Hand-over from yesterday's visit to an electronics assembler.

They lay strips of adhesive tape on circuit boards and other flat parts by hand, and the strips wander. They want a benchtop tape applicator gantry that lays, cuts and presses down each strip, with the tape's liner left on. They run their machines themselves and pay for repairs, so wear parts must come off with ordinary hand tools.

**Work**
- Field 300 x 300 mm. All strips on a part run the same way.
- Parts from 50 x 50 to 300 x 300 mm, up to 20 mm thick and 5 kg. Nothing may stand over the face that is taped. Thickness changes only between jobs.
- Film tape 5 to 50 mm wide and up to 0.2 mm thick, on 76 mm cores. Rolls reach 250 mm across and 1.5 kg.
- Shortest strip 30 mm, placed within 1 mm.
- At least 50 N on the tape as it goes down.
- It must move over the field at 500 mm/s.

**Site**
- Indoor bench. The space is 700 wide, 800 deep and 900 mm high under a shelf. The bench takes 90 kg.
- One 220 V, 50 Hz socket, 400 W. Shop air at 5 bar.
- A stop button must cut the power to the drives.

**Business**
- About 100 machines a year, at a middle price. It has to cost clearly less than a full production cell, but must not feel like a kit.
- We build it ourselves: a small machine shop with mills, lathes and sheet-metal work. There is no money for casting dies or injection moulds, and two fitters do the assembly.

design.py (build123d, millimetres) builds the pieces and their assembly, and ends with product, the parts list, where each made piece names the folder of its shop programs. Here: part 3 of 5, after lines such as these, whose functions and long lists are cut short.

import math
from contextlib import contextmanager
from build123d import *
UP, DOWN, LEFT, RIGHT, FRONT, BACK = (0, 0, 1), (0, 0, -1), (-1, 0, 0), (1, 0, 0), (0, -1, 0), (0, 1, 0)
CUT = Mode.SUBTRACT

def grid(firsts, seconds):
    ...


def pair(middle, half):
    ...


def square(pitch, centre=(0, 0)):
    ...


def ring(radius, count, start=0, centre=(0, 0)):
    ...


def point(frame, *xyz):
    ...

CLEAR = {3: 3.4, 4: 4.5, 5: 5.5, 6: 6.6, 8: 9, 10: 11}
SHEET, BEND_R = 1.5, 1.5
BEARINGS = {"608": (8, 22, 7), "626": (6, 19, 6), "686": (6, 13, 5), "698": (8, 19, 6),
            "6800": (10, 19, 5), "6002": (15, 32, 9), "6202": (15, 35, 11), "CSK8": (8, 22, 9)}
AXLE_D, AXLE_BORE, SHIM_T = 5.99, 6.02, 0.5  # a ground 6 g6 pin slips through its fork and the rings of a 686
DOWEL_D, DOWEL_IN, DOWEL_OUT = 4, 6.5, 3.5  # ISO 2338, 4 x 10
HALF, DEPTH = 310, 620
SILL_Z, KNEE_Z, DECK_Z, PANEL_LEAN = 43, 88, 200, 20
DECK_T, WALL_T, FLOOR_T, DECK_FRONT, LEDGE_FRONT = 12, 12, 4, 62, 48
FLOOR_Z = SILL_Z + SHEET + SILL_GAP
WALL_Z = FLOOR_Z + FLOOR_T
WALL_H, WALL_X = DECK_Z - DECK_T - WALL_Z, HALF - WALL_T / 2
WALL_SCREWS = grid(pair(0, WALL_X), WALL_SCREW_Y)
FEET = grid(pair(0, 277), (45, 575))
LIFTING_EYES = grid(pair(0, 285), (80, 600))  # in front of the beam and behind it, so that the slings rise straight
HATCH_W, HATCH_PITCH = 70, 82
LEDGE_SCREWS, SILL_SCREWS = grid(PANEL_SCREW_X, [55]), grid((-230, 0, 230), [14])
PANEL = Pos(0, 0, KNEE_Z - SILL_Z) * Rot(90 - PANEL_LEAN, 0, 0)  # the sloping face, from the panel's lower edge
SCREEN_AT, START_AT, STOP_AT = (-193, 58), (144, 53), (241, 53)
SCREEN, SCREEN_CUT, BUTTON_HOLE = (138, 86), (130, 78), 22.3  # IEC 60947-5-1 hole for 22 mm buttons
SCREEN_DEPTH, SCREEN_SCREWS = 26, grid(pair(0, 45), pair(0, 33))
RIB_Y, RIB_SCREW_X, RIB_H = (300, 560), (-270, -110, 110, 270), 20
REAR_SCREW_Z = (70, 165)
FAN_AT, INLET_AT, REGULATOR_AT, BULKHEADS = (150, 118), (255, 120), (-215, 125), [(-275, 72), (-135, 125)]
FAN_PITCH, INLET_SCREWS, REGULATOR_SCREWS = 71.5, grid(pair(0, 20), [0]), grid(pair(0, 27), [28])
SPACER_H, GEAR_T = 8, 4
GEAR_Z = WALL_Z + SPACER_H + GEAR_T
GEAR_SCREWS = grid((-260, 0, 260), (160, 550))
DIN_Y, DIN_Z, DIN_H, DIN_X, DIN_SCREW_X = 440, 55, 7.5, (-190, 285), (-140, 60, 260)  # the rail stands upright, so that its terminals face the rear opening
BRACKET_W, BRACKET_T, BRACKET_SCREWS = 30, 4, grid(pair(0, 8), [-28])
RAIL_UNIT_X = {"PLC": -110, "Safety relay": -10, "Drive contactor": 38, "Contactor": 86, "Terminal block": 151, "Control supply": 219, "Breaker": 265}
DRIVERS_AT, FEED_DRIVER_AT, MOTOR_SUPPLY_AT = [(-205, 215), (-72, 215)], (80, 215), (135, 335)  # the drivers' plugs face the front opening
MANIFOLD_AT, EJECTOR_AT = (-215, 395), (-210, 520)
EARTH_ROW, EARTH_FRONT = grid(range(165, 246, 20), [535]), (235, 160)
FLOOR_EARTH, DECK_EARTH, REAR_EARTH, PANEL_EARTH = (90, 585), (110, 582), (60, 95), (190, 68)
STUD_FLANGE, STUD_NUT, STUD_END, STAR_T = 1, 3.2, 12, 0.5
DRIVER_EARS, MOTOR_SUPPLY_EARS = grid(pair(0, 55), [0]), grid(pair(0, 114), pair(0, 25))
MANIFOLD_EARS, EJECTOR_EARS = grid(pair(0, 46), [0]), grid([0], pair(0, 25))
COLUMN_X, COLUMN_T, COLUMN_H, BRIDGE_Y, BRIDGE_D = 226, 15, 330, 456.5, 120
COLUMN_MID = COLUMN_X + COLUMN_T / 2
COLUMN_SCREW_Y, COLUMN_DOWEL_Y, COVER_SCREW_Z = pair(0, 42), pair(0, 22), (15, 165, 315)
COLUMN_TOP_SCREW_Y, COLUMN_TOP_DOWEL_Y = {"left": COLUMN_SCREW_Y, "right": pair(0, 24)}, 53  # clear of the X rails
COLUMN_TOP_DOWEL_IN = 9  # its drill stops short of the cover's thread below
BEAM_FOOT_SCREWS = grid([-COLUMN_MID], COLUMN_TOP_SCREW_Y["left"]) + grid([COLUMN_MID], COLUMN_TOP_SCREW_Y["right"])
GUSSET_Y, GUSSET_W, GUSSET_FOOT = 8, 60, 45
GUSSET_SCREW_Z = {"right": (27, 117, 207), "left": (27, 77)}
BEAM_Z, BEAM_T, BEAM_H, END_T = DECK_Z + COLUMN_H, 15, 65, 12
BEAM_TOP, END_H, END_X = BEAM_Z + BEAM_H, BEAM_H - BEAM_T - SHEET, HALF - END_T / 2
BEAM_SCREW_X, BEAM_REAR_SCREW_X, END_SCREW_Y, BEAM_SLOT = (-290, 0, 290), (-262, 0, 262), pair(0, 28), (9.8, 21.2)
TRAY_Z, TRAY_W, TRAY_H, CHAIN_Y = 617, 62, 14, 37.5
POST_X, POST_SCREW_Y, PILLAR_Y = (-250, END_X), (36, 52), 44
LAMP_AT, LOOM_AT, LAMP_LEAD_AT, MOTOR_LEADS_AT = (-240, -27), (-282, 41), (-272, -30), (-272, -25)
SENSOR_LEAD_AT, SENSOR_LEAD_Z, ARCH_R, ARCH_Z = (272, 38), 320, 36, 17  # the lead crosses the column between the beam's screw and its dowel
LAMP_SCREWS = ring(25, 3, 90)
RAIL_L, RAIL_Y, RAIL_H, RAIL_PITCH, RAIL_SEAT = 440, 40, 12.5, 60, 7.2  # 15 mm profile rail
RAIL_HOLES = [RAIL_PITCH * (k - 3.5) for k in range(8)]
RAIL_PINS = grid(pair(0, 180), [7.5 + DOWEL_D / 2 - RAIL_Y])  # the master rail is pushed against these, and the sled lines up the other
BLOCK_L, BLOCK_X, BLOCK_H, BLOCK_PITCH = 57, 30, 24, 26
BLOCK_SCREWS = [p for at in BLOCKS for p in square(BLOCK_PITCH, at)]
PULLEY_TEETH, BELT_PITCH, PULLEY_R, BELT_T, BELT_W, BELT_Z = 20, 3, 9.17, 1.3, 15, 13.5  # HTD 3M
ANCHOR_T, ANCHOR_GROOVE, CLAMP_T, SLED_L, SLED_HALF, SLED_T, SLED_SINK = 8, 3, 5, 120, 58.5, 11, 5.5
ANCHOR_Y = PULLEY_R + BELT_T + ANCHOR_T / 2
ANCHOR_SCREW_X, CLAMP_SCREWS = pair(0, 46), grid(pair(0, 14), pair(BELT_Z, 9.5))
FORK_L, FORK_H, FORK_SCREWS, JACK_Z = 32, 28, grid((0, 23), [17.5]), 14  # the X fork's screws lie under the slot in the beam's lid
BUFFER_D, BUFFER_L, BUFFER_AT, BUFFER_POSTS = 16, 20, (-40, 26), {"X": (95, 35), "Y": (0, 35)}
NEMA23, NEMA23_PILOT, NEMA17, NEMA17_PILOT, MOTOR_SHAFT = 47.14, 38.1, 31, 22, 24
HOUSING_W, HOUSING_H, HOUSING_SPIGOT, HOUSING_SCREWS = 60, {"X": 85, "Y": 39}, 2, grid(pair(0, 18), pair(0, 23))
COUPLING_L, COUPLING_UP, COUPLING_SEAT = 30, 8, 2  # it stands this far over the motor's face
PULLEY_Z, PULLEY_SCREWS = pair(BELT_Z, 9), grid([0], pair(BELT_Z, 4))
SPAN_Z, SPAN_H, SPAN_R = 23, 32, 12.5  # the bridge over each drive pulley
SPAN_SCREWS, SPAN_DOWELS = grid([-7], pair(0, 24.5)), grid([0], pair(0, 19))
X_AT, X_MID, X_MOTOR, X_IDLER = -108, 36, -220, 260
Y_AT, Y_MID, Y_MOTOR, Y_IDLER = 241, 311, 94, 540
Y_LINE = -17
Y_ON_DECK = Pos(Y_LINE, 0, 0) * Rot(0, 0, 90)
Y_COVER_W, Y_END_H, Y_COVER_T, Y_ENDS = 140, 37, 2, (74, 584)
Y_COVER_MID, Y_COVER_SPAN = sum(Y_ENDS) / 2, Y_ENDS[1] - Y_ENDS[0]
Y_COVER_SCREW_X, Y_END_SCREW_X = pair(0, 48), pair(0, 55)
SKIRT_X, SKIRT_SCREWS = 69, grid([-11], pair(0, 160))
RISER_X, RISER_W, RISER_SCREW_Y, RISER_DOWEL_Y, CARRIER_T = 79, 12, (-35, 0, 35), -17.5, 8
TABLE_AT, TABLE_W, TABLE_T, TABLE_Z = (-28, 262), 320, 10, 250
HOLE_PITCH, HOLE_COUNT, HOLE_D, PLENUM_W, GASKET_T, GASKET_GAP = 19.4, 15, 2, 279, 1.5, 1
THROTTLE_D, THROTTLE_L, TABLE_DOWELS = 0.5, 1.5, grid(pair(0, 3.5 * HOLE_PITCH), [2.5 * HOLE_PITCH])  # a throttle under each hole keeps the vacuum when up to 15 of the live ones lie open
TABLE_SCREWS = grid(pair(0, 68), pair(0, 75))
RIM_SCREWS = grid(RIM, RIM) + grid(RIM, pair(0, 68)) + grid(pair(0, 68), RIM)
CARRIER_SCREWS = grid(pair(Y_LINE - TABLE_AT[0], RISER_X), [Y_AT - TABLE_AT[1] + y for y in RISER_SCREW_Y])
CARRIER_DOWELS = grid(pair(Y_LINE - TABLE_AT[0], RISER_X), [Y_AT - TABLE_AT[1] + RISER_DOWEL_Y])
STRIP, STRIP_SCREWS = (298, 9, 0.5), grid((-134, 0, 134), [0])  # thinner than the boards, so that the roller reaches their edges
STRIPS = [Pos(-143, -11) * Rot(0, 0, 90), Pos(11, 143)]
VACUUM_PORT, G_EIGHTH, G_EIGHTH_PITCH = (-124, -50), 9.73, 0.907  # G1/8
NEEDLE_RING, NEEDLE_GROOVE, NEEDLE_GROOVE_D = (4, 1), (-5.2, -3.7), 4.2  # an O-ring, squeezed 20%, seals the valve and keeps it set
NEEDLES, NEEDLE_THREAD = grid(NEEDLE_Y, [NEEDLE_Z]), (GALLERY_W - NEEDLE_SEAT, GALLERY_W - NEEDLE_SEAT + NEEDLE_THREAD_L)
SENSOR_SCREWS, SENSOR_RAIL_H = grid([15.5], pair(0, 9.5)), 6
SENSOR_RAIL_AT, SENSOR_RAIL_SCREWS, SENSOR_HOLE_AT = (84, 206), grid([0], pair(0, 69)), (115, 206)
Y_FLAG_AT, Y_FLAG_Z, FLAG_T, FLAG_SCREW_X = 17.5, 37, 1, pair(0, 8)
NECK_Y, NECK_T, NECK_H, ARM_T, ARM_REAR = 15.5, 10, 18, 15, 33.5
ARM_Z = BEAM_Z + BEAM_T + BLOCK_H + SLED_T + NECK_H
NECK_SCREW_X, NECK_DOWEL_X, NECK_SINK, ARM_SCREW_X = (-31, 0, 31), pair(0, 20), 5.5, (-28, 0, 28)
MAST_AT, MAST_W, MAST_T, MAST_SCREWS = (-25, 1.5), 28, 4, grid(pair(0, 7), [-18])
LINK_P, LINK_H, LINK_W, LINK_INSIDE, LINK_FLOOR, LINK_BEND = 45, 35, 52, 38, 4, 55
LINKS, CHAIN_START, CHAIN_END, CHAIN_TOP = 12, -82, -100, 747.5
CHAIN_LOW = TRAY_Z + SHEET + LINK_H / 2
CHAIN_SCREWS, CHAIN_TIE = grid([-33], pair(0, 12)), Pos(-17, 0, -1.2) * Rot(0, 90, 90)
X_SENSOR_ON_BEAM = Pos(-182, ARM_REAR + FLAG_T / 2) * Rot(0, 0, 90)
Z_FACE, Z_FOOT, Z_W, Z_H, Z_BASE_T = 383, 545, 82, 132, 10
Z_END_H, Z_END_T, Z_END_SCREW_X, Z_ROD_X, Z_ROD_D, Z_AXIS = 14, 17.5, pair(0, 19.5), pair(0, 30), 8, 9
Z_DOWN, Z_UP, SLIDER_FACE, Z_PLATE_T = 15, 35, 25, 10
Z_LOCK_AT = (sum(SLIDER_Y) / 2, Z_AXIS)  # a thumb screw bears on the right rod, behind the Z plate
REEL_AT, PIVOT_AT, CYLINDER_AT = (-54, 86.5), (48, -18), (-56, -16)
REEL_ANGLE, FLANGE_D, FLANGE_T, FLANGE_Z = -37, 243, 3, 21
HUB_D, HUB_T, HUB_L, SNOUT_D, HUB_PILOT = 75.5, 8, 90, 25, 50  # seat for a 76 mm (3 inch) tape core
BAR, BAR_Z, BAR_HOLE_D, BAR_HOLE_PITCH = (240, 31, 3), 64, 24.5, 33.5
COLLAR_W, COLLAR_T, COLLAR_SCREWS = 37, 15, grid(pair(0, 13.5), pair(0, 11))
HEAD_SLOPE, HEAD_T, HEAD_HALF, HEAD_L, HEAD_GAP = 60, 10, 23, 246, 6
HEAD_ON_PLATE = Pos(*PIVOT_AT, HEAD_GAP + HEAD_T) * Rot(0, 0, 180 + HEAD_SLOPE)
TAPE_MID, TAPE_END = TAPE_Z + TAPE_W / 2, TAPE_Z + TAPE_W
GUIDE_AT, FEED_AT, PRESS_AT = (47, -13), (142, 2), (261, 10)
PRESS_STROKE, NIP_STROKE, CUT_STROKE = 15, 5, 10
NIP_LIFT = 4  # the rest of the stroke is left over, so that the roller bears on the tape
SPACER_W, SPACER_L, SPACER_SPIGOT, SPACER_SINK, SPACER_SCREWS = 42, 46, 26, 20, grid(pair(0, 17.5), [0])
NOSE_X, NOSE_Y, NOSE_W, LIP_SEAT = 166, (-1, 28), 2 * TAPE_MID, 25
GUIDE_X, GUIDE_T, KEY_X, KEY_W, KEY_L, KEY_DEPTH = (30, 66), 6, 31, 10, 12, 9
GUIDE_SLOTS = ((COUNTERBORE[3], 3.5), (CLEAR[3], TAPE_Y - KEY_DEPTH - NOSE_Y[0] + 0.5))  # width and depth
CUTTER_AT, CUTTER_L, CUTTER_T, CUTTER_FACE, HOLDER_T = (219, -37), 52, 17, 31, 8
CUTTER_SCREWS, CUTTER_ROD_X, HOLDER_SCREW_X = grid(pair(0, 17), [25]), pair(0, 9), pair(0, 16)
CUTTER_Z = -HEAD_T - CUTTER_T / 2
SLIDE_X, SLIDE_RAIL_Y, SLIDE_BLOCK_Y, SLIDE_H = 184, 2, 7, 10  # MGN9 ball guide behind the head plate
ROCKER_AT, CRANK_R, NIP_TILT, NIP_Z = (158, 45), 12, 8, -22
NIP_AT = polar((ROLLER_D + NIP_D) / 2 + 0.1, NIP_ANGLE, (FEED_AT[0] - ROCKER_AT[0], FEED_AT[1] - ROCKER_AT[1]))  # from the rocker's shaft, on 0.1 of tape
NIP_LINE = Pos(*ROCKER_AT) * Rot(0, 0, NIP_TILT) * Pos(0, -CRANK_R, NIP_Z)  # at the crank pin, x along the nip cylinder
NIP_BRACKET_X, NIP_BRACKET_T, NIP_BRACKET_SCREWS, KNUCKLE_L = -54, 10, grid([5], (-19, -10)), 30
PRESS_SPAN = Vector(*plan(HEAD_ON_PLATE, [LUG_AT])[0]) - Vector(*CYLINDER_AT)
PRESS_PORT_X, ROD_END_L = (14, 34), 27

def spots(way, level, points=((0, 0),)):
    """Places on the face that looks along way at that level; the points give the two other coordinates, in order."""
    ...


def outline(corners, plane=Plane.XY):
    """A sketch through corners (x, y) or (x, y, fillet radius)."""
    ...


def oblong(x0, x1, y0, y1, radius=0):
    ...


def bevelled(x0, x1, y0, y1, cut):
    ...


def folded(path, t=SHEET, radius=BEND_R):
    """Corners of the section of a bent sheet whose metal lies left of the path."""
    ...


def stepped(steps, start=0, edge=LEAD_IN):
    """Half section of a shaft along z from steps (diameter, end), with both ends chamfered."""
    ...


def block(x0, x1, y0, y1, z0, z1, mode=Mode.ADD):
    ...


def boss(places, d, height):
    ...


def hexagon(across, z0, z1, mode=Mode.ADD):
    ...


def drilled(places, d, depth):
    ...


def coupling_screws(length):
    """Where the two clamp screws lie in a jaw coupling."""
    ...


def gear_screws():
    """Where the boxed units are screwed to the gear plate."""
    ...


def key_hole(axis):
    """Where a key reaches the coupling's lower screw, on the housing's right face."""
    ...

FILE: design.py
def make_coupling(length, motor_bore):
    screws = coupling_screws(length)
    with BuildPart() as part:
        revolve(stepped([(20, length / 3), (19, length * 2 / 3), (20, length)]), Axis.Z)
        drilled(spots(DOWN, 0), motor_bore, length)
        drilled(spots(UP, length), 8, length * 2 / 3)
        for z in (0, 0.7 * length):
            block(-0.5, 0.5, -13, 0, z, z + 0.3 * length, CUT)
        drilled(spots(RIGHT, 10, screws), 3, 20)
        drilled(spots(RIGHT, 10, screws), 3.2, 10)
        drilled(spots(RIGHT, 10, screws), 5.8, 10 - COUPLING_SEAT)
    return part.part


def chain_cheeks(start, end, socket, pin):
    """Side plates of a drag chain link along x: outer laps with holes at the start, inner laps with pins at the end."""
    r, lap, outside, inside = LINK_H / 2, (LINK_W + LINK_INSIDE) / 4, LINK_W / 2, LINK_INSIDE / 2
    relief = r * math.tan(math.radians(LINK_BEND / 2)) + 1
    corners = [(start + socket, -r), (end - pin, -r), (end, 0), (end - relief, r), (start + relief, r), (start, 0)]
    extrude(outline(corners, Plane.XZ), outside, both=True)
    if socket:
        boss(spots(BACK, -outside, [(start, 0)]), LINK_H, LINK_W)
        drilled(spots(BACK, lap + 0.1, [(start, 0)]), LINK_H + 0.8, 2 * lap + 0.2)
        drilled(spots(BACK, outside, [(start, 0)]), 10, LINK_W)
    if pin:
        boss(spots(BACK, -outside, [(end, 0)]), LINK_H, LINK_W)
        drilled(spots(BACK, outside, [(end, 0)]) + spots(FRONT, -outside, [(end, 0)]), LINK_H + 0.8, outside - lap + 0.1)
        boss(spots(BACK, -outside, [(end, 0)]), 9.8, LINK_W)
    block(start - LINK_H, end + LINK_H, -inside, inside, -LINK_H, LINK_H, CUT)


def chain_bar(x, wide, side):
    block(*pair(x, wide / 2), *pair(0, LINK_INSIDE / 2), *pair(side * (LINK_H - LINK_FLOOR) / 2, LINK_FLOOR / 2))


def tie_tongue(side):
    """The bundle is tied to it, so that no pull reaches the plugs."""
    section = [(25, 13.5), (22, 13.5), (22, 9.2), (12, 9.2), (12, 7), (25, 7)]
    extrude(outline([(side * x, side * z) for x, z in section], Plane.XZ), 2.5, both=True)


def make_chain_link():
    with BuildPart() as part:
        chain_cheeks(0, LINK_P, socket=True, pin=True)
        chain_bar(LINK_P / 2, 16, -1)
        chain_bar(LINK_P / 2, 16, 1)
        with Locations((LINK_P / 2, 0, LINK_H / 2)), GridLocations(4.8, 11, 3, 3):  # pockets in the inner bar
            Box(3, 8, LINK_FLOOR, mode=CUT)
        with BuildSketch(*[Plane.XZ.offset(y) for y in pair(0, LINK_W / 2)]):  # the rim of each outer lap, and the slots behind its stops
            Circle(LINK_H / 2 - 0.8)
            Circle(LINK_H / 2 - 1.5, mode=CUT)
            with Locations(*grid([0], (-13.5, -10, 10, 13.5))):
                Rectangle(8, 1.4)
        extrude(amount=0.6, both=True, mode=CUT)
    return part.part


def make_chain_fixed_end():
    with BuildPart() as part:
        chain_cheeks(-LINK_P, 0, socket=False, pin=True)
        chain_bar(CHAIN_SCREWS[0][0], 22, -1)
        tie_tongue(-1)
        drilled(spots(DOWN, -LINK_H / 2, CHAIN_SCREWS), CLEAR[3], LINK_FLOOR)
    return part.part


def make_chain_moving_end():
    with BuildPart() as part:
        chain_cheeks(0, LINK_P, socket=True, pin=False)
        extrude(outline([(8, -LINK_H / 2), (LINK_P, -LINK_H / 2), (LINK_P, -1)], Plane.XZ), LINK_W, both=True, mode=CUT)
        chain_bar(-CHAIN_SCREWS[0][0], 22, 1)
        tie_tongue(1)
        drilled(spots(UP, LINK_H / 2, [(-x, y) for x, y in CHAIN_SCREWS]), CLEAR[3], LINK_FLOOR)
    return part.part


# ---------------------------------------------------------------- bought air parts


def make_press_cylinder():
    """12 mm bore; x runs from its pivot toward the rod."""
    with BuildPart() as part:
        extrude(outline(bevelled(-10.5, 10.5, -9.3, 9.3, 1), Plane.YZ.offset(-10)), 50)
        boss(spots(RIGHT, 40), 12, 9)
        for y in pair(0, 7.5):  # switch grooves
            block(-10, 40, *pair(y, 1.4), 6.5, 9.3, CUT)
        drilled(spots(RIGHT, 36), 12, PRESS_STROKE + 8)
        drilled(spots(RIGHT, 49), 5.06, 14)
        drilled(spots(UP, 9.3), 6.05, 19)
        drilled(spots(UP, 9.3), 11, 7)
        drilled(spots(FRONT, -10.5, grid(PRESS_PORT_X, [0])), 5, 4)  # M5 ports
        drilled(spots(FRONT, -10.5, grid(PRESS_PORT_X, [0])), 1.5, 10)
    return part.part


def make_press_piston():
    with BuildPart() as part:
        boss(spots(LEFT, 36 - PRESS_STROKE), 11.94, 8)
        boss(spots(RIGHT, 36 - PRESS_STROKE), 5, PRESS_SPAN.length - ROD_END_L + 8 - 36 + PRESS_STROKE)
    return part.part


def make_rod_end():
    with BuildPart() as part:
        Cylinder(8, 7.8)
        boss(spots(LEFT, -6), 7.5, ROD_END_L - 6)
        extrude(outline(ring(5, 6), Plane.YZ.offset(-ROD_END_L)), 4)
        drilled(spots(UP, 4), 5.05, 8)
        drilled(spots(LEFT, -ROD_END_L), 5, 12)
    return part.part


def make_shoulder_screw(d, length, m, thread, head=4):
    with BuildPart() as part:
        revolve(stepped([(m, 0), (d, length), (d + head, length + head)], -thread), Axis.Z)
        hexagon(head - 1, length + 1.5, length + head, CUT)
    return part.part


def make_nip_cylinder():
    """10 mm bore; x = 0 is the shoulder of its nose."""
    with BuildPart() as part:
        boss(spots(LEFT, 0), 11, 54)
        for x in (-54, -12):
            extrude(outline(bevelled(-6, 6, -6, 6, 1.5), Plane.YZ.offset(x)), 12)
        boss(spots(RIGHT, 0), 8, 8)
        drilled(spots(RIGHT, -20 + NIP_STROKE - NIP_LIFT), 10, NIP_STROKE + 10)
        drilled(spots(RIGHT, 8), 4.06, 58)
        drilled(spots(BACK, 6, grid((-49, -7), [0])), 5, 3.6)  # M5 ports
        drilled(spots(BACK, 6, grid((-49, -7), [0])), 1.5, 6)
    return part.part


def make_nip_piston():
    with BuildPart() as part:
        boss(spots(LEFT, -20), 9.94, 10)
        boss(spots(RIGHT, -20), 4, 20 - NIP_BRACKET_X - KNUCKLE_L + 8)
    return part.part


def make_cutter_cylinder():
    """Two bores of 10; y runs from its rear end toward the rods."""
    bores = grid(CUTTER_ROD_X, [0])
    with BuildPart() as part:
        block(-21, 21, 0, CUTTER_L, *pair(0, CUTTER_T / 2))
        for x in pair(0, 4):  # switch grooves
            block(*pair(x, 1.4), 0, CUTTER_L, 5.7, CUTTER_T / 2, CUT)
        drilled(spots(UP, CUTTER_T / 2, grid(pair(0, 12.5), [9])), 4.5, 1.5)
        drilled(spots(BACK, 30, bores), 10, CUT_STROKE + 10)
        drilled(spots(BACK, CUTTER_L, bores), 6.06, 23)
        drilled(spots(FRONT, 0, bores), 5, 4)  # M5 ports
        drilled(spots(FRONT, 0, bores), 1.5, 11)
        drilled(spots(DOWN, -CUTTER_T / 2, CUTTER_SCREWS), CLEAR[3], CUTTER_T)
        drilled(spots(DOWN, -CUTTER_T / 2, CUTTER_SCREWS), 6, 2.5)
    return part.part


def make_cutter_piston():
    face, bores = CUTTER_FACE - CUTTER_AT[1], grid(CUTTER_ROD_X, [0])
    with BuildPart() as part:
        block(-20.5, 20.5, face - 5, face, -7.5, 7.5)
        boss(spots(BACK, 30, bores), 6, face - 32)
        boss(spots(FRONT, 30, bores), 9.94, 10)
        drilled(spots(BACK, face, grid(HOLDER_SCREW_X, [0])), 3, 5)
    return part.part


def make_flow_control():
    """The banjo, with its push-in socket along x."""
    with BuildPart() as part:
        boss(spots(UP, 2.5), 10, 9)
        boss(spots(RIGHT, 0, [(0, 7)]), 7.5, 8)
        boss(spots(RIGHT, 7, [(0, 7)]), 9.5, 8)
        boss(spots(RIGHT, 15, [(0, 7)]), 6.5, 1.5)
        boss(spots(RIGHT, 16.5, [(0, 7)]), 9.5, 1.5)
        drilled(spots(UP, 12), 6, 10)
        drilled(spots(RIGHT, 18, [(0, 7)]), 4, 18)
    return part.part


def make_flow_needle():
    with BuildPart() as part:
        revolve(stepped([(5, 0), (6, 13), (3, 18), (6.5, 22)], -3.2), Axis.Z)
        hexagon(8, 0, 2.5)
        hexagon(7, 11.5, 15)
        drilled(spots(DOWN, -3.2), 2, 11)
        drilled(spots(RIGHT, 3, [(0, 7)]), 1.5, 3)
    return part.part


def make_reed_switch():
    with BuildPart() as part:
        block(0, 12, -1.4, 1.4, -2.8, 0)
    return part.part


def make_vacuum_elbow():
    with BuildPart() as part:
        revolve(stepped([(G_EIGHTH, 0), (11, 22)], -6), Axis.Z)
        hexagon(13, 0, 6)
        boss(spots(BACK, -4, [(0, 16)]), 13, 24)
        drilled(spots(DOWN, -6), 5, 23)
        drilled(spots(BACK, 20, [(0, 16)]), 6, 21)
    return part.part


def make_bulkhead():
    with BuildPart() as part:
        revolve(stepped([(14, 0), (12, 14)], -16), Axis.Z)
        hexagon(17, 0, 5)
        drilled(spots(UP, 14), 6, 30)
    return part.part


def make_filter_regulator():
    """Stands off the rear panel along y, on its own bracket."""
    with BuildPart() as part:
        block(-32, 32, 0, 2, 20, 34)
        block(-20, 20, 0, 45, 18, 22)
        block(-20, 20, 5, 45, -18, 18)
        boss(spots(UP, 22, [(0, 25)]), 28, 38)  # knob
        boss(spots(DOWN, -18, [(0, 25)]), 32, 48)  # bowl
        boss(spots(DOWN, -66, [(0, 25)]), 9, 10)
        boss(spots(BACK, 45), 40, 18)  # gauge
        boss(spots(LEFT, -20, [(25, 0)]) + spots(RIGHT, 20, [(25, 0)]), 14, 12)
        drilled(spots(RIGHT, 32, [(25, 0)]), 6, 64)
        drilled(spots(BACK, 2, REGULATOR_SCREWS), CLEAR[3], 2)
    return part.part


def ears(points, wide=10):
    """Mounting feet, 2 thick."""
    for x, y in points:
        block(*pair(x, wide / 2 + 3), *pair(y, wide / 2 + 3), 0, 2)
    drilled(spots(UP, 2, points), CLEAR[4], 2)


VALVE_X, VALVE_TOP = (-28.5, -9.5, 9.5, 28.5), 58


def make_valve_manifold():
    ports = grid(VALVE_X, pair(0, 8))[:-1]  # the ejector's valve has one outlet
    with BuildPart() as part:
        block(-40, 40, -29, 29, 0, 20)
        ears(MANIFOLD_EARS)
        for x in VALVE_X:
            block(*pair(x, 9), -27, 27, 20, 47)
            block(*pair(x, 8), -62, -27, 22, 50)  # coil
        boss(spots(UP, 47, ports), 10, VALVE_TOP - 47)
        drilled(spots(UP, VALVE_TOP, ports), 4, 10)
        boss(spots(BACK, 29, grid((-25, 0, 25), [10])), 13, 14)  # supply between two silencers
        drilled(spots(BACK, 43, [(0, 10)]), 6, 12)
    return part.part


def make_ejector():
    with BuildPart() as part:
        block(-9, 9, -19, 19, 0, 30)
        block(9, 19, -8, 19, 8, 30)  # vacuum switch
        ears(EJECTOR_EARS)
        boss(spots(UP, 30, grid([0], pair(0, 10))), 12, 10)
        drilled(spots(UP, 40, [(0, -10)]), 4, 10)
        drilled(spots(UP, 40, [(0, 10)]), 6, 10)
    return part.part


# ---------------------------------------------------------------- bought electrical parts


def make_touch_screen():
    with BuildPart() as part:
        with BuildSketch():
            RectangleRounded(*SCREEN, 3)
        extrude(amount=6)
        chamfer(part.edges().group_by(Axis.Z)[-1], 1)
        block(-63, 63, -39, 39, 5.6, 6, CUT)
        block(-63, 63, -29, 28, 4.6, 6, CUT)
        extrude(outline(oblong(*pair(0, SCREEN_CUT[0] / 2 - 0.4), *pair(0, SCREEN_CUT[1] / 2 - 0.4), 2)), -SCREEN_DEPTH)
        block(-40, -10, -20, -8, -32, -SCREEN_DEPTH)  # serial socket
        block(15, 35, -20, -10, -32, -SCREEN_DEPTH)  # supply terminals
        drilled(spots(DOWN, -SCREEN_DEPTH, SCREEN_SCREWS), 3, 7)
    return part.part


def make_screen_glass():
    with BuildPart() as part:
        block(-63, 63, -29, 28, 4.6, 5.6)
        block(-48, 48, -27, 27, 5.3, 5.6, CUT)
        for y in (14, 19, 24):  # status lamps
            block(56, 60, y - 0.7, y + 0.7, 5.3, 5.6, CUT)
    return part.part


def make_screen_clip():
    with BuildPart() as part:
        extrude(outline(folded([(-4, -SHEET), (8.5, -SHEET), (8.5, SCREEN_DEPTH - SHEET)], radius=1), Plane.YZ), 6, both=True)
        drilled(spots(UP, 0), CLEAR[3], SHEET)
    return part.part


def button_body():
    boss(spots(DOWN, 0), 22, 20)
    block(-8, 8, -7, 7, -48, -20)  # contact blocks


def make_start_button():
    with BuildPart() as part:
        revolve(outline([(0, 0), (14.5, 0), (14.5, 4), (13.5, 12, 1), (11, 12), (11, 8), (0, 8)], Plane.XZ), Axis.Z)
        button_body()
    return part.part


def make_start_cap():
    with BuildPart() as part:
        revolve(outline([(0, 8), (10.7, 8), (10.7, 12.5, 1), (0, 12.5)], Plane.XZ), Axis.Z)
    return part.part


def make_stop_button():
    with BuildPart() as part:
        revolve(stepped([(29, 9), (20, 14)]), Axis.Z)
        button_body()
    return part.part


def make_stop_mushroom():
    with BuildPart() as part:
        revolve(outline([(0, 14), (19.5, 14), (19.5, 24, 3), (12, 27, 20), (0, 27)], Plane.XZ), Axis.Z)
        drilled(spots(DOWN, 14, ring(20, 30)), 2.2, 13)
    return part.part


def make_signal_lamp():
    with BuildPart() as part:
        side = [(6, -3), (6.9, -3), (6.9, 0), (30, 0), (30, 4), (20, 4), (12, 20, 10), (12, 50), (22, 52, 3), (22, 108), (23, 108), (23, 188, 4), (0, 188), (0, 60), (6, 60)]
        revolve(outline(side, Plane.XZ), Axis.Z)
        drilled(spots(UP, 4, LAMP_SCREWS), CLEAR[3], 4)
    return part.part


def make_slot_sensor():
    with BuildPart() as part:
        block(-7.5, 19.5, -3.5, 3.5, 0, 15)
        block(-2.5, 2.5, -4, 4, 5, 15, CUT)
        block(11.5, 19.5, -13, 13, 0, 3)
        drilled(spots(UP, 3, SENSOR_SCREWS), CLEAR[3], 3)
    return part.part


def make_lead_plug():
    """A keyed four-way plug in its socket."""
    with BuildPart() as part:
        block(-12, 0, -8, 8, -5.5, 5.5)
        block(0, 12, -8.5, 8.5, -4.5, 6.5)
        drilled(spots(UP, 6.5, grid(pair(0, 8), (-5.7, -1.9, 1.9, 5.7))), 2.8, 3)
    return part.part


def make_spiral_wrap():
    axis = Axis((ARCH_R, 0, 0), BACK)
    with BuildPart() as part:
        with BuildSketch():
            Circle(8.2)
            Circle(6.8, mode=CUT)
        revolve(axis=axis, revolution_arc=90)
        with BuildSketch(*[Plane(Pos(ARCH_R, 0) * Rot(0, turn, 0) * Pos(-ARCH_R, 0)) for turn in (18, 36, 54, 72)]):
            Circle(9)
            Circle(7.4, mode=CUT)
        extrude(amount=0.6, both=True, mode=CUT)
    return part.part


def make_cable_tie():
    with BuildPart() as part:
        Cylinder(9.4, 3.6)
        block(8.6, 13, -2.5, 2.5, -2.5, 2.5)
        Hole(8.4)
    return part.part


def make_din_rail():
    with BuildPart() as part:  # EN 60715, 35 x 7.5
        side = [(13.5, 0), (13.5, DIN_H - 1), (17.5, DIN_H - 1), (17.5, DIN_H), (12.5, DIN_H), (12.5, 1)]
        extrude(outline(side + [(-y, z) for y, z in side[::-1]], Plane.YZ.offset(DIN_X[0])), DIN_X[1] - DIN_X[0])
        drilled(spots(UP, 1, grid(DIN_SCREW_X, [0])), CLEAR[4], 1)
    return part.part


# width, depth, height, height of the terminal shoulders, terminals in a row
RAIL_UNITS = {"PLC": (150, 90, 80, 60, 18), "Safety relay": (45, 99, 96, 70, 6), "Contactor": (45, 58, 57, 42, 5), "Drive contactor": (45, 58, 57, 42, 5),
              "Terminal block": (80, 46, 40, 30, 14), "Control supply": (52, 90, 55, 34, 6), "Breaker": (36, 80, 68, 45, 2)}


def make_rail_unit(name):
    wide, deep, high, shoulder, count = RAIL_UNITS[name]
    with BuildPart() as part:
        side = [(17.5, 0), (17.5, -1), (17, -1), (17.5, -3), (deep / 2, -3), (deep / 2, shoulder), (deep / 2 - 14, shoulder), (deep / 2 - 14, high)]
        extrude(outline(side + [(-y, z) for y, z in side[::-1]], Plane.YZ), wide / 2, both=True)
        row = [wide * ((k + 0.5) / count - 0.5) for k in range(count)]
        drilled(spots(UP, shoulder, grid(row, pair(0, deep / 2 - 7))), 5.2, 4)
    return part.part


def boxed_unit(wide, deep, high, feet, fins):
    """A case on its feet, with a terminal strip along its front."""
    with BuildPart() as part:
        block(*pair(0, wide / 2), *pair(0, deep / 2), 0, high)
        ears(feet)
        block(*pair(0, wide / 2 - 4), -deep / 2 - 10, -deep / 2, 4, 16)
        with Locations((0, 0, high)), GridLocations(wide / (fins + 1), 0, fins, 1):
            Box(3, deep - 16, 4, mode=CUT)
    return part.part


def make_driver():
    return boxed_unit(100, 70, 34, DRIVER_EARS, 10)


def make_motor_supply():
    return boxed_unit(215, 115, 30, MOTOR_SUPPLY_EARS, 20)


def make_earth_lug():
    with BuildPart() as part:
        boss(spots(UP, 0), 9, 1)
        block(-2.5, 2.5, 0, 16, 0, 1)
        block(-2.5, 2.5, 8, 16, 0, 5)
        drilled(spots(UP, 1), 4.3, 1)
    return part.part


def make_mains_inlet():
    with BuildPart() as part:
        extrude(outline(oblong(-24, 24, -28, 28, 4), Plane.XZ), -3)
        extrude(outline(oblong(-13.7, 13.7, -23.7, 23.7, 1), Plane.XZ), 36)
        extrude(outline(bevelled(-12, 12, -21, -4, 3), Plane.XZ.offset(-3)), 16, mode=CUT)
        for x, z in ((-7, -14), (0, -10), (7, -14)):
            block(*pair(x, 1), -13, 0, *pair(z, 2))
        block(-9, 9, 3, 7, 10, 22)  # switch
        block(-11, 11, 3, 4, -1, 6)  # fuse drawer
        drilled(spots(BACK, 3, INLET_SCREWS), CLEAR[3], 3)
    return part.part


def make_fan():
    with BuildPart() as part:
        extrude(outline(oblong(-40, 40, -40, 40, 4)), 25)
        drilled(spots(UP, 25), 76, 25)
        boss(spots(UP, 0), 32, 23)
        with Locations((0, 0, 1)), PolarLocations(27, 4, 45):
            Box(26, 3, 2)
        with Locations((0, 0, 13)), PolarLocations(25, 7):
            Box(23, 18, 1, rotation=(40, 0, 0))
        drilled(spots(UP, 25, square(FAN_PITCH)), 4, 25)
    return part.part


# ---------------------------------------------------------------- frames

DECK = Pos(0, 0, DECK_Z)
GEAR = Pos(0, 0, GEAR_Z)
DIN = GEAR * Pos(0, DIN_Y, DIN_Z) * Rot(-90, 0, 0)
FRONT_PANEL = Pos(0, 0, SILL_Z) * PANEL
TOUCH_SCREEN = FRONT_PANEL * Pos(*SCREEN_AT)
REAR_PANEL = Pos(0, DEPTH, 0)
Y_AXIS = DECK * Y_ON_DECK
TABLE = Pos(*TABLE_AT, TABLE_Z)
BEAM = Pos(0, BRIDGE_Y, BEAM_Z)
BEAM_LID = BEAM * Pos(0, 0, BEAM_H)
X_AXIS = BEAM * Pos(0, 0, BEAM_T)
ARM = Pos(X_AT, BRIDGE_Y, ARM_Z)
Z_SLIDE = Pos(X_AT, Z_FACE, Z_FOOT) * Rot(90, 0, 0)
Z_SCREW = Z_SLIDE * Pos(0, 0, Z_AXIS) * Rot(-90, 0, 0) * Rot(0, 0, 90)
Z_LOCK = Z_SLIDE * spots(RIGHT, Z_ROD_X[1] + Z_ROD_D / 2, [Z_LOCK_AT])[0]
Z_PLATE = Z_SLIDE * Pos(0, 0, SLIDER_FACE + Z_PLATE_T)
REEL = Z_PLATE * Pos(*REEL_AT) * Rot(0, 0, REEL_ANGLE)
LEVER = REEL * Pos(-SNOUT_D / 2 + 0.03, 0, BAR_Z + BAR[2] + COLLAR_T / 2 + 1) * Rot(0, -90, 0) * Rot(0, 0, -75)
HEAD = Z_PLATE * HEAD_ON_PLATE
PRESS_CYLINDER = Z_PLATE * Pos(*CYLINDER_AT, 9.5) * Rot(0, 0, math.degrees(math.atan2(PRESS_SPAN.Y, PRESS_SPAN.X)))
FEED = HEAD * Pos(*FEED_AT, -HEAD_T)
FEED_MOTOR = FEED * Pos(0, 0, -SPACER_L)
ROCKER = HEAD * Pos(*ROCKER_AT) * Rot(0, 0, NIP_TILT)
NIP_AXLE = HEAD * Pos(*ROCKER_AT) * Pos(*NIP_AT, TAPE_MID)
NIP_CYLINDER = HEAD * NIP_LINE * Pos(NIP_BRACKET_X, 0)
CUTTER = HEAD * Pos(*CUTTER_AT, CUTTER_Z)
CUTTER_RAIL, CUTTER_BLOCK = (HEAD * Pos(SLIDE_X, y, -HEAD_T) * Rot(0, 180, 0) for y in (SLIDE_RAIL_Y, SLIDE_BLOCK_Y))
NOSE = HEAD * Pos(NOSE_X, 0)
GUIDE_SCREW = NOSE * spots(FRONT, NOSE_Y[0] + GUIDE_SLOTS[0][1], [(KEY_X, TAPE_END + GUIDE_T / 2)])[0]
BLADE = HEAD * spots(RIGHT, HEAD_L)[0]
X_MOTOR_AT = X_AXIS * Pos(X_MOTOR, 0, -BEAM_T - HOUSING_H["X"])
Y_MOTOR_AT = DECK * Pos(Y_LINE, Y_MOTOR, -DECK_T - HOUSING_H["Y"])
X_MOTOR_L, Y_MOTOR_L = 112, 76

Y_SENSOR = DECK * Pos(SENSOR_RAIL_AT[0] - SENSOR_SCREWS[0][0], SENSOR_RAIL_AT[1], SENSOR_RAIL_H)
X_SENSOR = BEAM_LID * X_SENSOR_ON_BEAM
ARCH = BEAM_LID * Pos(*LOOM_AT, ARCH_Z)
LOOM_TIE = Pos(-227, 369, 589)
# Earth lugs: five in a row and one at the front of the gear plate, and those that they reach.
GEAR_LUGS = [GEAR * at for at in [*spots(UP, STAR_T, EARTH_ROW), Pos(*EARTH_FRONT, STAR_T) * Rot(0, 0, 180)]]
FLOOR_LUG = Pos(*FLOOR_EARTH, WALL_Z + STAR_T) * Rot(0, 0, -90)
DECK_LUG = DECK * spots(DOWN, -DECK_T - STAR_T, [DECK_EARTH])[0] * Rot(0, 0, -90)
REAR_LUG = REAR_PANEL * spots(FRONT, -SHEET - STUD_FLANGE - STUD_NUT, [REAR_EARTH])[0] * Rot(0, 0, 180)
PANEL_LUG = spots(BACK, SHEET + STUD_FLANGE + STUD_NUT, [PANEL_EARTH])[0] * Rot(0, 0, -90)
ELBOW = TABLE * Pos(*VACUUM_PORT) * Rot(0, 180, 0)
ZONE_VALVES = {f"zone {k} valve": TABLE * at for k, at in enumerate(spots(LEFT, -TABLE_W / 2, NEEDLES), 2)}
PLUGS = [Pos(-176, 447, 727) * Rot(90, 0, 0) * Rot(0, 0, 25), Pos(-163, 434, 716) * Rot(90, 0, 0) * Rot(0, 0, 50)]
# Flow controls: the body that carries each, and its place; of two in a row, the lower is turned aside.
FLOW_CONTROLS = {
    "press cylinder": [PRESS_CYLINDER * at * Rot(0, 0, turn) for at, turn in zip(spots(FRONT, -10.5, grid(PRESS_PORT_X, [0])), (180, 220))],
    "nip": [NIP_CYLINDER * at * Rot(0, 0, turn) for at, turn in zip(spots(BACK, 6, grid((-49, -7), [0])), (180, 160))],
    "cutter": [CUTTER * at * Rot(0, 0, turn) for at, turn in zip(spots(FRONT, 0, grid(CUTTER_ROD_X, [0])), (180, 222))],
}
PRESS_REED = PRESS_CYLINDER * Pos(24, -7.5, 9.3)
CUTTER_REEDS = [CUTTER * Pos(x, y, CUTTER_T / 2) * Rot(0, 0, 90) for x, y in ((4, 9), (-4, 9 + CUT_STROKE))]


def chain_pins(travel=0):
    """The drag chain's pins (x, z) with the carriage that far from where it is drawn: along the tray, round the bend and back."""
    r = (CHAIN_TOP - CHAIN_LOW) / 2

    def solve(grows, low, high):
        for _ in range(40):
            middle = (low + high) / 2
            low, high = (low, middle) if grows(middle) > 0 else (middle, high)
        return low

    def pins(bend):
        def at(s):
            turned = min(max(s / r, 0), math.pi)
            return (bend + r * math.sin(turned) - abs(s - r * turned), CHAIN_LOW + r - r * math.cos(turned))

        runs = [CHAIN_START - bend]
        for _ in range(LINKS):
            runs.append(solve(lambda s: math.dist(at(s), at(runs[-1])) - LINK_P, runs[-1], runs[-1] + 1.2 * LINK_P))
        return [at(s) for s in runs]

    return pins(solve(lambda bend: pins(bend)[-1][0] - CHAIN_END - travel, 0, 250))


def chain_headings(travel=0):
    pins = chain_pins(travel)
    return [math.degrees(math.atan2(abs(b[1] - a[1]), b[0] - a[0])) for a, b in zip(pins, pins[1:])]


def chain_bends(travel=0):
    headings = chain_headings(travel)
    return [b - a for a, b in zip([0, *headings], headings)]


CHAIN = [Pos(x, BRIDGE_Y + CHAIN_Y, z) * Rot(0, -heading, 0) for (x, z), heading in zip(chain_pins(), [*chain_headings(), 180])]
CHAIN_BODIES = [f"chain link {k + 1}" for k in range(LINKS)]


# ---------------------------------------------------------------- where each copy sits, in the order of assembly

PLACES, BODIES, JOINS, STEPS = {}, {"frame": []}, [], [[]]


def toward(frame, way):
    return [round(v, 6) for v in point(frame, *way) - frame.position]


def place(name, at, body):
    PLACES.setdefault(name, []).append(at)
    BODIES.setdefault(body, []).append(copy := f"{name}-{len(PLACES[name])}")
    return copy


def fit(name, places, body="frame", way=UP, travel=40, join=None):
    """One step: copies of a piece come in from way, in their own axes; join is (other copy, kind). Gives the last copy's name."""
    places = places if isinstance(places, list) else [places]
    copies = [place(name, at, body) for at in places]
    STEPS[-1].append({"put": copies, "in_place": way} if isinstance(way, str) else {"put": copies, "from": toward(places[0], way), "travel": travel})
    JOINS.extend([copy, *join] for copy in copies if join)
    return copies[-1]


def fit_unit(fixed, moving, at, bodies, way=UP, travel=40):
    """One step: the fixed and the moving part of a bought unit."""
    copies = [place(fixed, at, bodies[0]), place(moving, at, bodies[1])]
    STEPS[-1].append({"put": copies, "from": toward(at, way), "travel": travel})
    return copies


def fit_bearing(number, at, housing, shaft, way=UP, travel=30):
    """housing and shaft are (body, copy); with no copy, that ring slips into its place. Gives the outer ring's name."""
    outer, inner = fit_unit(f"Outer ring {number}", f"Inner ring {number}", at, (housing[0], shaft[0]), way, travel)
    JOINS.extend([race, other, "press"] for race, other in ((outer, housing[1]), (inner, shaft[1])) if other)
    return outer


def screw(size, frame, places, body="frame", kind="Cap"):
    """Screws in the drives and on what moves get medium thread locker, except where they touch acrylic or acetal."""
    return fit(f"{kind} screw {size}", [frame * at for at in places], body, travel=int(size.split("x")[1]) + 12)


def dowels(plate, frame, points, body="frame"):
    fit("Pin 4x10", [frame * at for at in spots(UP, -DOWEL_IN, points)], body, travel=15, join=(plate, "press"))


def clinch(sheet, frame, places):
    fit("Clinch nut", [frame * at for at in places], travel=5, join=(sheet, "press"))  # the sheet flows into an undercut of the shank


def earth_stud(sheet, lug):
    fit("Earth stud", lug * Pos(0, 0, -STUD_FLANGE - STUD_NUT), travel=10, join=(sheet, "weld"))
    for name, z in (("Nut M4", -STUD_NUT), ("Earth lug", 0), ("Star washer", 1), ("Nut M4", 1 + STAR_T)):
        fit(name, lug * Pos(0, 0, z), travel=STUD_END)


def earth_screws(lugs, size):
    """Each lug lies between two star washers."""
    for name, z in (("Star washer", -STAR_T), ("Earth lug", 0), ("Star washer", 1)):
        fit(name, [lug * Pos(0, 0, z) for lug in lugs])
    screw(size, Pos(), [lug * Pos(0, 0, 1 + STAR_T) for lug in lugs], kind="Button")


@contextmanager
def group(name, way, travel):
    """What is fitted inside is built on the bench, and then comes in as one."""
    STEPS.append([])
    yield
    steps = STEPS.pop()
    STEPS[-1] += [{"group": name, "steps": steps}, {"put": [f"@{name}"], "from": list(way), "travel": travel}]


def build_bearing_pair(at, length, spacer, wheel, body):
    """Two 686 are pressed home by their outer rings, with a spacer between the inner ones and a shim outside each."""
    wide = BEARINGS["686"][2]
    fit_bearing("686", at, wheel, (body, None), DOWN)
    fit(spacer, at * Pos(0, 0, wide), body, travel=length)
    fit_bearing("686", at * Pos(0, 0, length - wide), wheel, (body, None))
    fit("Shim ring", at * Pos(0, 0, -SHIM_T), body, DOWN)
    fit("Shim ring", at * Pos(0, 0, length), body)


def build_console():
    fit("Floor", Pos(0, 0, FLOOR_Z))
    hatch = Pos(Y_LINE, Y_MOTOR, FLOOR_Z - SHEET)
    fit("Floor hatch", hatch, way=DOWN, travel=20)
    screw("M4x6", hatch, spots(DOWN, 0, square(HATCH_PITCH)), kind="Button")
    for k, at in enumerate(FEET, 1):
        with group(f"foot {k}", DOWN, 30):
            foot = fit("Foot", Pos(*at))
            fit("Foot pad", Pos(*at), way=DOWN, join=(foot, "glue"))
            fit("Thin nut M10", Pos(*at, FLOOR_Z - 5))
    fit("Thin nut M10", [Pos(*at, WALL_Z) for at in FEET])
    fit("Side wall", [Pos(x, 0, WALL_Z) for x in pair(0, WALL_X)])
    screw("M5x12", Pos(), spots(DOWN, FLOOR_Z, WALL_SCREWS), kind="Button")
    fit(f"Hex spacer M4x{SPACER_H}", spots(UP, WALL_Z, GEAR_SCREWS))
    earth_screws([FLOOR_LUG], "M4x8")
    with group("gear plate", UP, 160):
        fit("Gear plate", GEAR)
        for x in DIN_SCREW_X:
            fit("Rail bracket", GEAR * Pos(x, DIN_Y))
            screw("M4x8", GEAR * Pos(x, DIN_Y), spots(UP, BRACKET_T, BRACKET_SCREWS), kind="Button")
        rail = fit("DIN rail", DIN)
        screw("M4x6", DIN, spots(UP, 1, grid(DIN_SCREW_X, [0])), kind="Button")
        fit("Axis driver", [GEAR * Pos(*at) for at in DRIVERS_AT])
        for name, at in (("Feed driver", FEED_DRIVER_AT), ("Motor supply", MOTOR_SUPPLY_AT), ("Valve manifold", MANIFOLD_AT), ("Vacuum ejector", EJECTOR_AT)):
            fit(name, GEAR * Pos(*at))
        screw("M4x6", GEAR, spots(UP, 2, gear_screws()), kind="Button")
        earth_screws(GEAR_LUGS, "M4x10")
        fit("Nut M4", [GEAR * at for at in spots(DOWN, -GEAR_T, [*EARTH_ROW, EARTH_FRONT])], travel=10)
        for name, x in RAIL_UNIT_X.items():
            fit(name, DIN * Pos(x, 0, DIN_H), join=(rail, "snap"))
    screw("M4x8", GEAR, spots(UP, 0, GEAR_SCREWS), kind="Button")


def build_panels():
    with group("front panel", FRONT, 120):
        panel = fit("Front panel", Pos(0, 0, SILL_Z))
        for x, way in zip(pair(0, HALF - SHEET / 2), (LEFT, RIGHT)):
            fit("Panel cheek", Pos(x, 0, SILL_Z), way=way, join=(panel, "weld"))  # TIG corner seams, ground flush
        earth_stud(panel, PANEL_LUG)
        fit_unit("Touch screen", "Screen glass", TOUCH_SCREEN, ("frame", "frame"))
        fit("Screen clip", [TOUCH_SCREEN * Pos(x, y, -SCREEN_DEPTH) * Rot(0, 0, 0 if y > 0 else 180) for x, y in SCREEN_SCREWS], way=DOWN)
        screw("M3x8", TOUCH_SCREEN, spots(DOWN, -SCREEN_DEPTH - SHEET, SCREEN_SCREWS), kind="Button")
        for name, cap, at in (("Start button", "Start cap", START_AT), ("Stop button", "Stop mushroom", STOP_AT)):
            fit_unit(name, cap, FRONT_PANEL * Pos(*at), ("frame", "frame"), travel=60)
            fit("Button nut", FRONT_PANEL * Pos(*at, -SHEET - 8), way=DOWN, travel=50)
    screw("M3x8", DECK, spots(UP, 0, LEDGE_SCREWS), kind="Button")
    fit("Sill shim", spots(UP, SILL_Z + SHEET, SILL_SCREWS), way=BACK, travel=18)
    screw("M4x8", Pos(), spots(DOWN, SILL_Z, SILL_SCREWS), kind="Button")
    with group("rear panel", BACK, 60):
        panel = fit("Rear panel", REAR_PANEL)
        earth_stud(panel, REAR_LUG)
        fit("Fan", [REAR_PANEL * at for at in spots(FRONT, -SHEET, [FAN_AT])])
        screw("M4x10", REAR_PANEL, spots(BACK, 0, square(FAN_PITCH, FAN_AT)), kind="Button")
        for name, (x, z), holes, flange in (("Mains inlet", INLET_AT, INLET_SCREWS, 3), ("Filter regulator", REGULATOR_AT, REGULATOR_SCREWS, 2)):
            clinch(panel, REAR_PANEL * Pos(x, 0, z), spots(FRONT, -SHEET, holes))
            fit(name, REAR_PANEL * Pos(x, 0, z), way=BACK, travel=50)
            screw("M3x6", REAR_PANEL * Pos(x, 0, z), spots(BACK, flange, holes), kind="Button")
        fit("Bulkhead union", [REAR_PANEL * at for at in spots(BACK, 0, BULKHEADS)])
        fit("Bulkhead nut", [REAR_PANEL * at for at in spots(FRONT, -SHEET, BULKHEADS)])
    screw("M4x8", REAR_PANEL, spots(BACK, 0, grid(pair(0, WALL_X), REAR_SCREW_Z)), kind="Button")


def build_guides(frame, mid, at, body, plate):
    dowels(plate, frame * Pos(mid, 0), RAIL_PINS)
    fit("Rail", [frame * Pos(mid, y) for y in pair(0, RAIL_Y)])
    screw("M4x16", frame * Pos(mid, 0), spots(UP, RAIL_SEAT, grid(RAIL_HOLES, pair(0, RAIL_Y))))
    for x in pair(at, BLOCK_X):
        fit("Rail block", [frame * Pos(x, y) for y in pair(0, RAIL_Y)], body, RIGHT, mid + RAIL_L / 2 + BLOCK_L - x)


def build_buffer(axis, frame, end, middle):
    """On the inner face of the block at the low (0) or high (1) end of an axis."""
    way, post = (RIGHT, LEFT)[end], BUFFER_POSTS[axis][end]
    at = frame * spots(way, middle + way[0] * END_T / 2, [BUFFER_AT])[0]
    if post:
        fit(f"Hex spacer M5x{post}", at)
    fit("Buffer", at * Pos(0, 0, post))


def build_drive(axis, at, plate, thick, shaft_name, housing_name, turn, motor_at):
    """Both bearings are pressed on the shaft by their inner rings, and then slip into plate and bridge with retaining compound."""
    body, housing = f"{axis.lower()} motor", at * Pos(0, 0, -thick) * Rot(0, 0, turn)
    coupling_at, clamps = housing * Pos(0, 0, COUPLING_UP - HOUSING_H[axis]), spots(RIGHT, COUPLING_SEAT, coupling_screws(COUPLING_L))
    dowels(plate, at, SPAN_DOWELS)
    with group(f"{axis} shaft", UP, 90):
        shaft = fit(shaft_name, at, body)
        lower = fit_bearing("608", at * Pos(0, 0, -BEARINGS["608"][2]), ("frame", None), (body, shaft), DOWN, 80)
        fit("Drive pulley", at, body)
        screw("M4x4", at, spots(RIGHT, 7.5, PULLEY_SCREWS), body, "Set")
        upper = fit_bearing("626", at * Pos(0, 0, SPAN_Z), ("frame", None), (body, shaft))
    JOINS.extend([[lower, plate, "glue"], [upper, fit("Pulley bridge", at), "glue"]])
    screw("M4x35", at, spots(UP, SPAN_H - 4.5, SPAN_SCREWS))
    coupling = fit("Coupling", coupling_at, body, DOWN, join=(shaft, "clamp"))
    screw("M3x8", coupling_at, clamps[1:], body)
    fit(housing_name, housing, way=DOWN, travel=HOUSING_H[axis])
    screw({"X": "M5x20", "Y": "M5x16"}[axis], at, spots(UP, -5.5, HOUSING_SCREWS))
    _, rotor = fit_unit(f"{axis} motor stator", f"{axis} motor rotor", motor_at, ("frame", body), DOWN)
    JOINS.append([coupling, rotor, "clamp"])
    screw("M4x12", motor_at, spots(DOWN, -5, square(NEMA23)))
    fit("Cap screw M3x8", coupling_at * clamps[0], body)


def build_belt_axis(axis, frame, plate, motor, mid, idler, at, body, sled):
    fork, turning = frame * Pos(idler, 0), f"{axis.lower()} idler"
    with group(f"{axis} idler fork", UP, 40):
        holder = fit("Idler fork", fork)
        with group(f"{axis} idler", toward(fork, LEFT), 30):
            pulley = fit("Idler pulley", fork, turning)
            build_bearing_pair(fork * Pos(0, 0, PULLEY_Z[0]), PULLEY_Z[1] - PULLEY_Z[0], "Idler spacer", (turning, pulley), "frame")
        fit(f"Axle pin 6x{FORK_H}", fork, join=(holder, "glue"))  # retaining compound
    screw("M4x35", fork, spots(UP, FORK_H, FORK_SCREWS))
    fit(f"{axis} belt", frame * Pos(motor, 0), way="threaded")
    sled_at = frame * Pos(at, 0)
    fit("Belt clamp", sled_at * Pos(0, PULLEY_R), body)
    fit("Belt anchor", sled_at * Pos(0, ANCHOR_Y), body)
    screw("M3x14", sled_at, spots(BACK, ANCHOR_Y + ANCHOR_T / 2, CLAMP_SCREWS), body, "Button")
    build_guides(frame, mid, at, body, plate)
    fit(sled, sled_at * Pos(0, 0, BLOCK_H), body)
    screw("M4x10", sled_at, spots(UP, BLOCK_H + SLED_T - SLED_SINK, BLOCK_SCREWS), body)
    screw("M4x16", sled_at, spots(UP, BLOCK_H + SLED_T, grid(ANCHOR_SCREW_X, [ANCHOR_Y])), body, "Sunk")


def build_deck():
    with group("deck", UP, 130):
        deck = fit("Deck", DECK)
        fit("Deck rib", [DECK * Pos(0, y, -DECK_T) for y in RIB_Y], way=DOWN)
        screw("M4x20", DECK, spots(DOWN, 6 - DECK_T - RIB_H, grid(RIB_SCREW_X, RIB_Y)))
        earth_screws([DECK_LUG], "M4x8")
        build_drive("Y", Y_AXIS * Pos(Y_MOTOR, 0), deck, DECK_T, "Y pulley shaft", "Y motor stool", 180, Y_MOTOR_AT)
        build_belt_axis("Y", Y_AXIS, deck, Y_MOTOR, Y_MID, Y_IDLER, Y_AT, "table", "Y saddle")
        for turn in (0, 180):
            skirt = DECK * Pos(Y_LINE, Y_COVER_MID) * Rot(0, 0, turn) * Pos(SKIRT_X, 0)
            fit("Y skirt", skirt, way=RIGHT)
            screw("M3x8", skirt, spots(UP, SHEET, SKIRT_SCREWS), kind="Button")
        with group("y sensor", RIGHT, 40):
            fit("Sensor rail", DECK * Pos(*SENSOR_RAIL_AT))
            fit("Slot sensor", Y_SENSOR)
            screw("M3x8", Y_SENSOR, spots(UP, 3, SENSOR_SCREWS), kind="Button")
        screw("M3x10", DECK * Pos(*SENSOR_RAIL_AT), spots(UP, SENSOR_RAIL_H - 2, SENSOR_RAIL_SCREWS))
        for end, (name, y) in enumerate(zip(("Y front block", "Y rear block"), Y_ENDS)):
            with group(name, UP, 45):
                fit(name, DECK * Pos(Y_LINE, y))
                build_buffer("Y", Y_AXIS, end, y)
            screw("M5x16", DECK * Pos(Y_LINE, y), spots(DOWN, 5.5 - DECK_T, grid(Y_END_SCREW_X, [0])))
        screw("M4x20", Y_AXIS, spots(RIGHT, Y_ENDS[1] + END_T / 2 - 4.5, [(0, JACK_Z)]))
        foot = DECK * Pos(0, BRIDGE_Y)
        fit("Pin 6x20", [foot * Pos(*at, -DECK_T) for at in grid(pair(0, COLUMN_MID), COLUMN_DOWEL_Y)], join=(deck, "press"))
        for side, sign in (("left", -1), ("right", 1)):
            with group(f"{side} column", UP, 30):
                fit(f"{side.title()} column", foot * Pos(sign * COLUMN_MID, 0))
                fit(f"{side.title()} gusset", foot * Pos(sign * (COLUMN_X + COLUMN_T), GUSSET_Y) * Rot(0, 0, 90 - 90 * sign), way=RIGHT)
                screw("M5x20", foot, spots((-sign, 0, 0), sign * (COLUMN_X + 5.5), grid([GUSSET_Y], GUSSET_SCREW_Z[side])))
            screw("M6x16", foot, spots(DOWN, 6.5 - DECK_T, grid([sign * COLUMN_MID], COLUMN_SCREW_Y) + [(sign * (COLUMN_X + COLUMN_T + GUSSET_FOOT), GUSSET_Y)]))
    screw("M5x16", DECK, spots(UP, -5.5, WALL_SCREWS))
    fit("Lifting eye", [DECK * Pos(*at) for at in LIFTING_EYES])


def build_table():
    cover = DECK * Pos(Y_LINE, Y_COVER_MID, Y_END_H)
    fit("Y cover", cover)
    screw("M3x8", cover, spots(UP, Y_COVER_T, grid(Y_COVER_SCREW_X, pair(0, Y_COVER_SPAN / 2))), kind="Button")
    dowels("Y saddle-1", TABLE * Pos(0, 0, -CARRIER_T), CARRIER_DOWELS, "table")
    flag = DECK * spots(RIGHT, Y_LINE + RISER_X + RISER_W / 2, [(Y_AT + Y_FLAG_AT, Y_FLAG_Z)])[0]
    fit("Y flag", flag, "table")
    screw("M3x6", flag, spots(UP, FLAG_T, grid(FLAG_SCREW_X, [0])), "table", "Button")
    dowels(fit("Table carrier", TABLE * Pos(0, 0, -CARRIER_T), "table"), TABLE, TABLE_DOWELS, "table")
    screw("M5x12", TABLE, spots(UP, -5.5, CARRIER_SCREWS), "table")
    top = TABLE * Pos(0, 0, 2 * TABLE_T)
    with group("table", UP, 50):
        fit("Vacuum tray", TABLE, "table")
        fit("Vacuum elbow", ELBOW, "table")
        for body, at in ZONE_VALVES.items():
            with group(body, LEFT, 25):
                valve = fit("Zone valve", at, body)
                fit("O-ring 4x1", at * Pos(0, 0, sum(NEEDLE_GROOVE) / 2), body, "opened", join=(valve, "press"))  # greased and stretched over the head
        fit("Table gasket", TABLE * Pos(0, 0, TABLE_T - GASKET_GAP), "table")
        fit("Post gasket", [TABLE * at for at in spots(UP, TABLE_T - GASKET_GAP, TABLE_SCREWS)], "table")
        fit("Table top", TABLE * Pos(0, 0, TABLE_T), "table")
        screw("M4x14", top, spots(UP, -4.5, RIM_SCREWS), "table")
        for strip in STRIPS:
            fit("Locating strip", top * strip, "table")
            screw("M3x6", top * strip, spots(UP, STRIP[2], STRIP_SCREWS), "table", "Sunk")
    screw("M5x20", top, spots(UP, -7, TABLE_SCREWS), "table")


def build_beam():
    for side, x in zip(("Left", "Right"), pair(0, COLUMN_MID)):
        fit("Pin 6x20", BEAM * Pos(x, COLUMN_TOP_DOWEL_Y, -COLUMN_TOP_DOWEL_IN), join=(f"{side} column-1", "press"))
    with group("beam", UP, 240):
        beam = fit("Beam", X_AXIS)
        fit("Tray pillar", X_AXIS * Pos(POST_X[0], 0))
        screw("M5x20", BEAM, spots(DOWN, 5.5, [(POST_X[0], PILLAR_Y)]))
        build_drive("X", X_AXIS * Pos(X_MOTOR, 0), beam, BEAM_T, "Pulley shaft", "Coupling housing", 0, X_MOTOR_AT)
        screw("M8x8", BEAM * Pos(X_MOTOR, 0), key_hole("X"), kind="Set")
    screw("M6x20", X_AXIS, spots(UP, -6.5, BEAM_FOOT_SCREWS))
    build_belt_axis("X", X_AXIS, beam, X_MOTOR, X_MID, X_IDLER, X_AT, "carriage", "X carriage")
    for end, x in enumerate(pair(0, END_X)):
        with group(f"beam end {end + 1}", UP, 55):
            fit("Beam end", X_AXIS * Pos(x, 0))
            build_buffer("X", X_AXIS, end, x)
    screw("M5x20", BEAM, spots(DOWN, 5.5, grid(pair(0, END_X), END_SCREW_Y)))
    screw("M4x20", X_AXIS, spots(RIGHT, HALF - 4.5, [(0, JACK_Z)]))
    with group("beam front cover", FRONT, 80):
        clinch(fit("Beam front cover", BEAM), BEAM_LID * Pos(*LAMP_AT), spots(DOWN, -SHEET, LAMP_SCREWS))
    screw("M4x8", BEAM, spots(FRONT, -BRIDGE_D / 2 - SHEET, grid(BEAM_SCREW_X, [BEAM_T / 2])), kind="Button")
    with group("beam rear cover", BACK, 50):
        clinch(cover := fit("Beam rear cover", BEAM), X_SENSOR, spots(DOWN, -SHEET, SENSOR_SCREWS))
    screw("M4x8", BEAM, spots(BACK, BRIDGE_D / 2 + SHEET, grid(BEAM_REAR_SCREW_X, [BEAM_T / 2])), kind="Button")
    fit("Grommet", BEAM_LID * Pos(*LOOM_AT), join=(cover, "snap"))
    fit("Signal lamp", BEAM_LID * Pos(*LAMP_AT))
    screw("M3x8", BEAM_LID * Pos(*LAMP_AT), spots(UP, 4, LAMP_SCREWS), kind="Button")
    fit("Slot sensor", X_SENSOR)
    screw("M3x6", X_SENSOR, spots(UP, 3, SENSOR_SCREWS), kind="Button")


def build_carriage():
    with group("neck", UP, 40):
        neck = fit("Carriage neck", ARM * Pos(0, NECK_Y, -NECK_H), "carriage")
        fit("Pin 4x30", [ARM * Pos(x, NECK_Y, -NECK_H - 6) for x in NECK_DOWEL_X], "carriage", join=(neck, "press"))
    fit("Carriage arm", ARM, "carriage")
    screw("M6x35", ARM, spots(UP, ARM_T - NECK_SINK, grid(NECK_SCREW_X, [NECK_Y])), "carriage")
    flag = ARM * spots(BACK, ARM_REAR, [(0, ARM_T / 2)])[0] * Rot(0, 0, 180)
    fit("X flag", flag, "carriage")
    screw("M3x6", flag, spots(UP, FLAG_T, grid(FLAG_SCREW_X, [0])), "carriage", "Button")
    fit("Tray post", [BEAM_LID * Pos(x, 0) for x in POST_X])
    tray = Pos(0, BRIDGE_Y, TRAY_Z)
    with group("chain tray", UP, 40):
        clinch(fit("Chain tray", tray), CHAIN[0], spots(DOWN, -LINK_H / 2 - SHEET, CHAIN_SCREWS))
    screw("M4x35", tray, spots(UP, SHEET, grid(POST_X, POST_SCREW_Y)))
    fit("Chain fixed end", CHAIN[0])
    screw("M3x8", CHAIN[0], spots(UP, LINK_FLOOR - LINK_H / 2, CHAIN_SCREWS), kind="Button")
    for at, body in zip(CHAIN, CHAIN_BODIES):
        fit("Chain link", at, body, "opened")
    mast = ARM * Pos(*MAST_AT, ARM_T)
    fit("Chain mast", mast, "carriage", FRONT, 80)
    screw("M4x12", mast, spots(UP, MAST_T, MAST_SCREWS), "carriage")
    fit("Chain moving end", CHAIN[-1], "carriage", "opened")
    screw("M3x8", CHAIN[-1] * Rot(0, 180, 0), spots(UP, LINK_FLOOR - LINK_H / 2, CHAIN_SCREWS), "carriage", "Button")
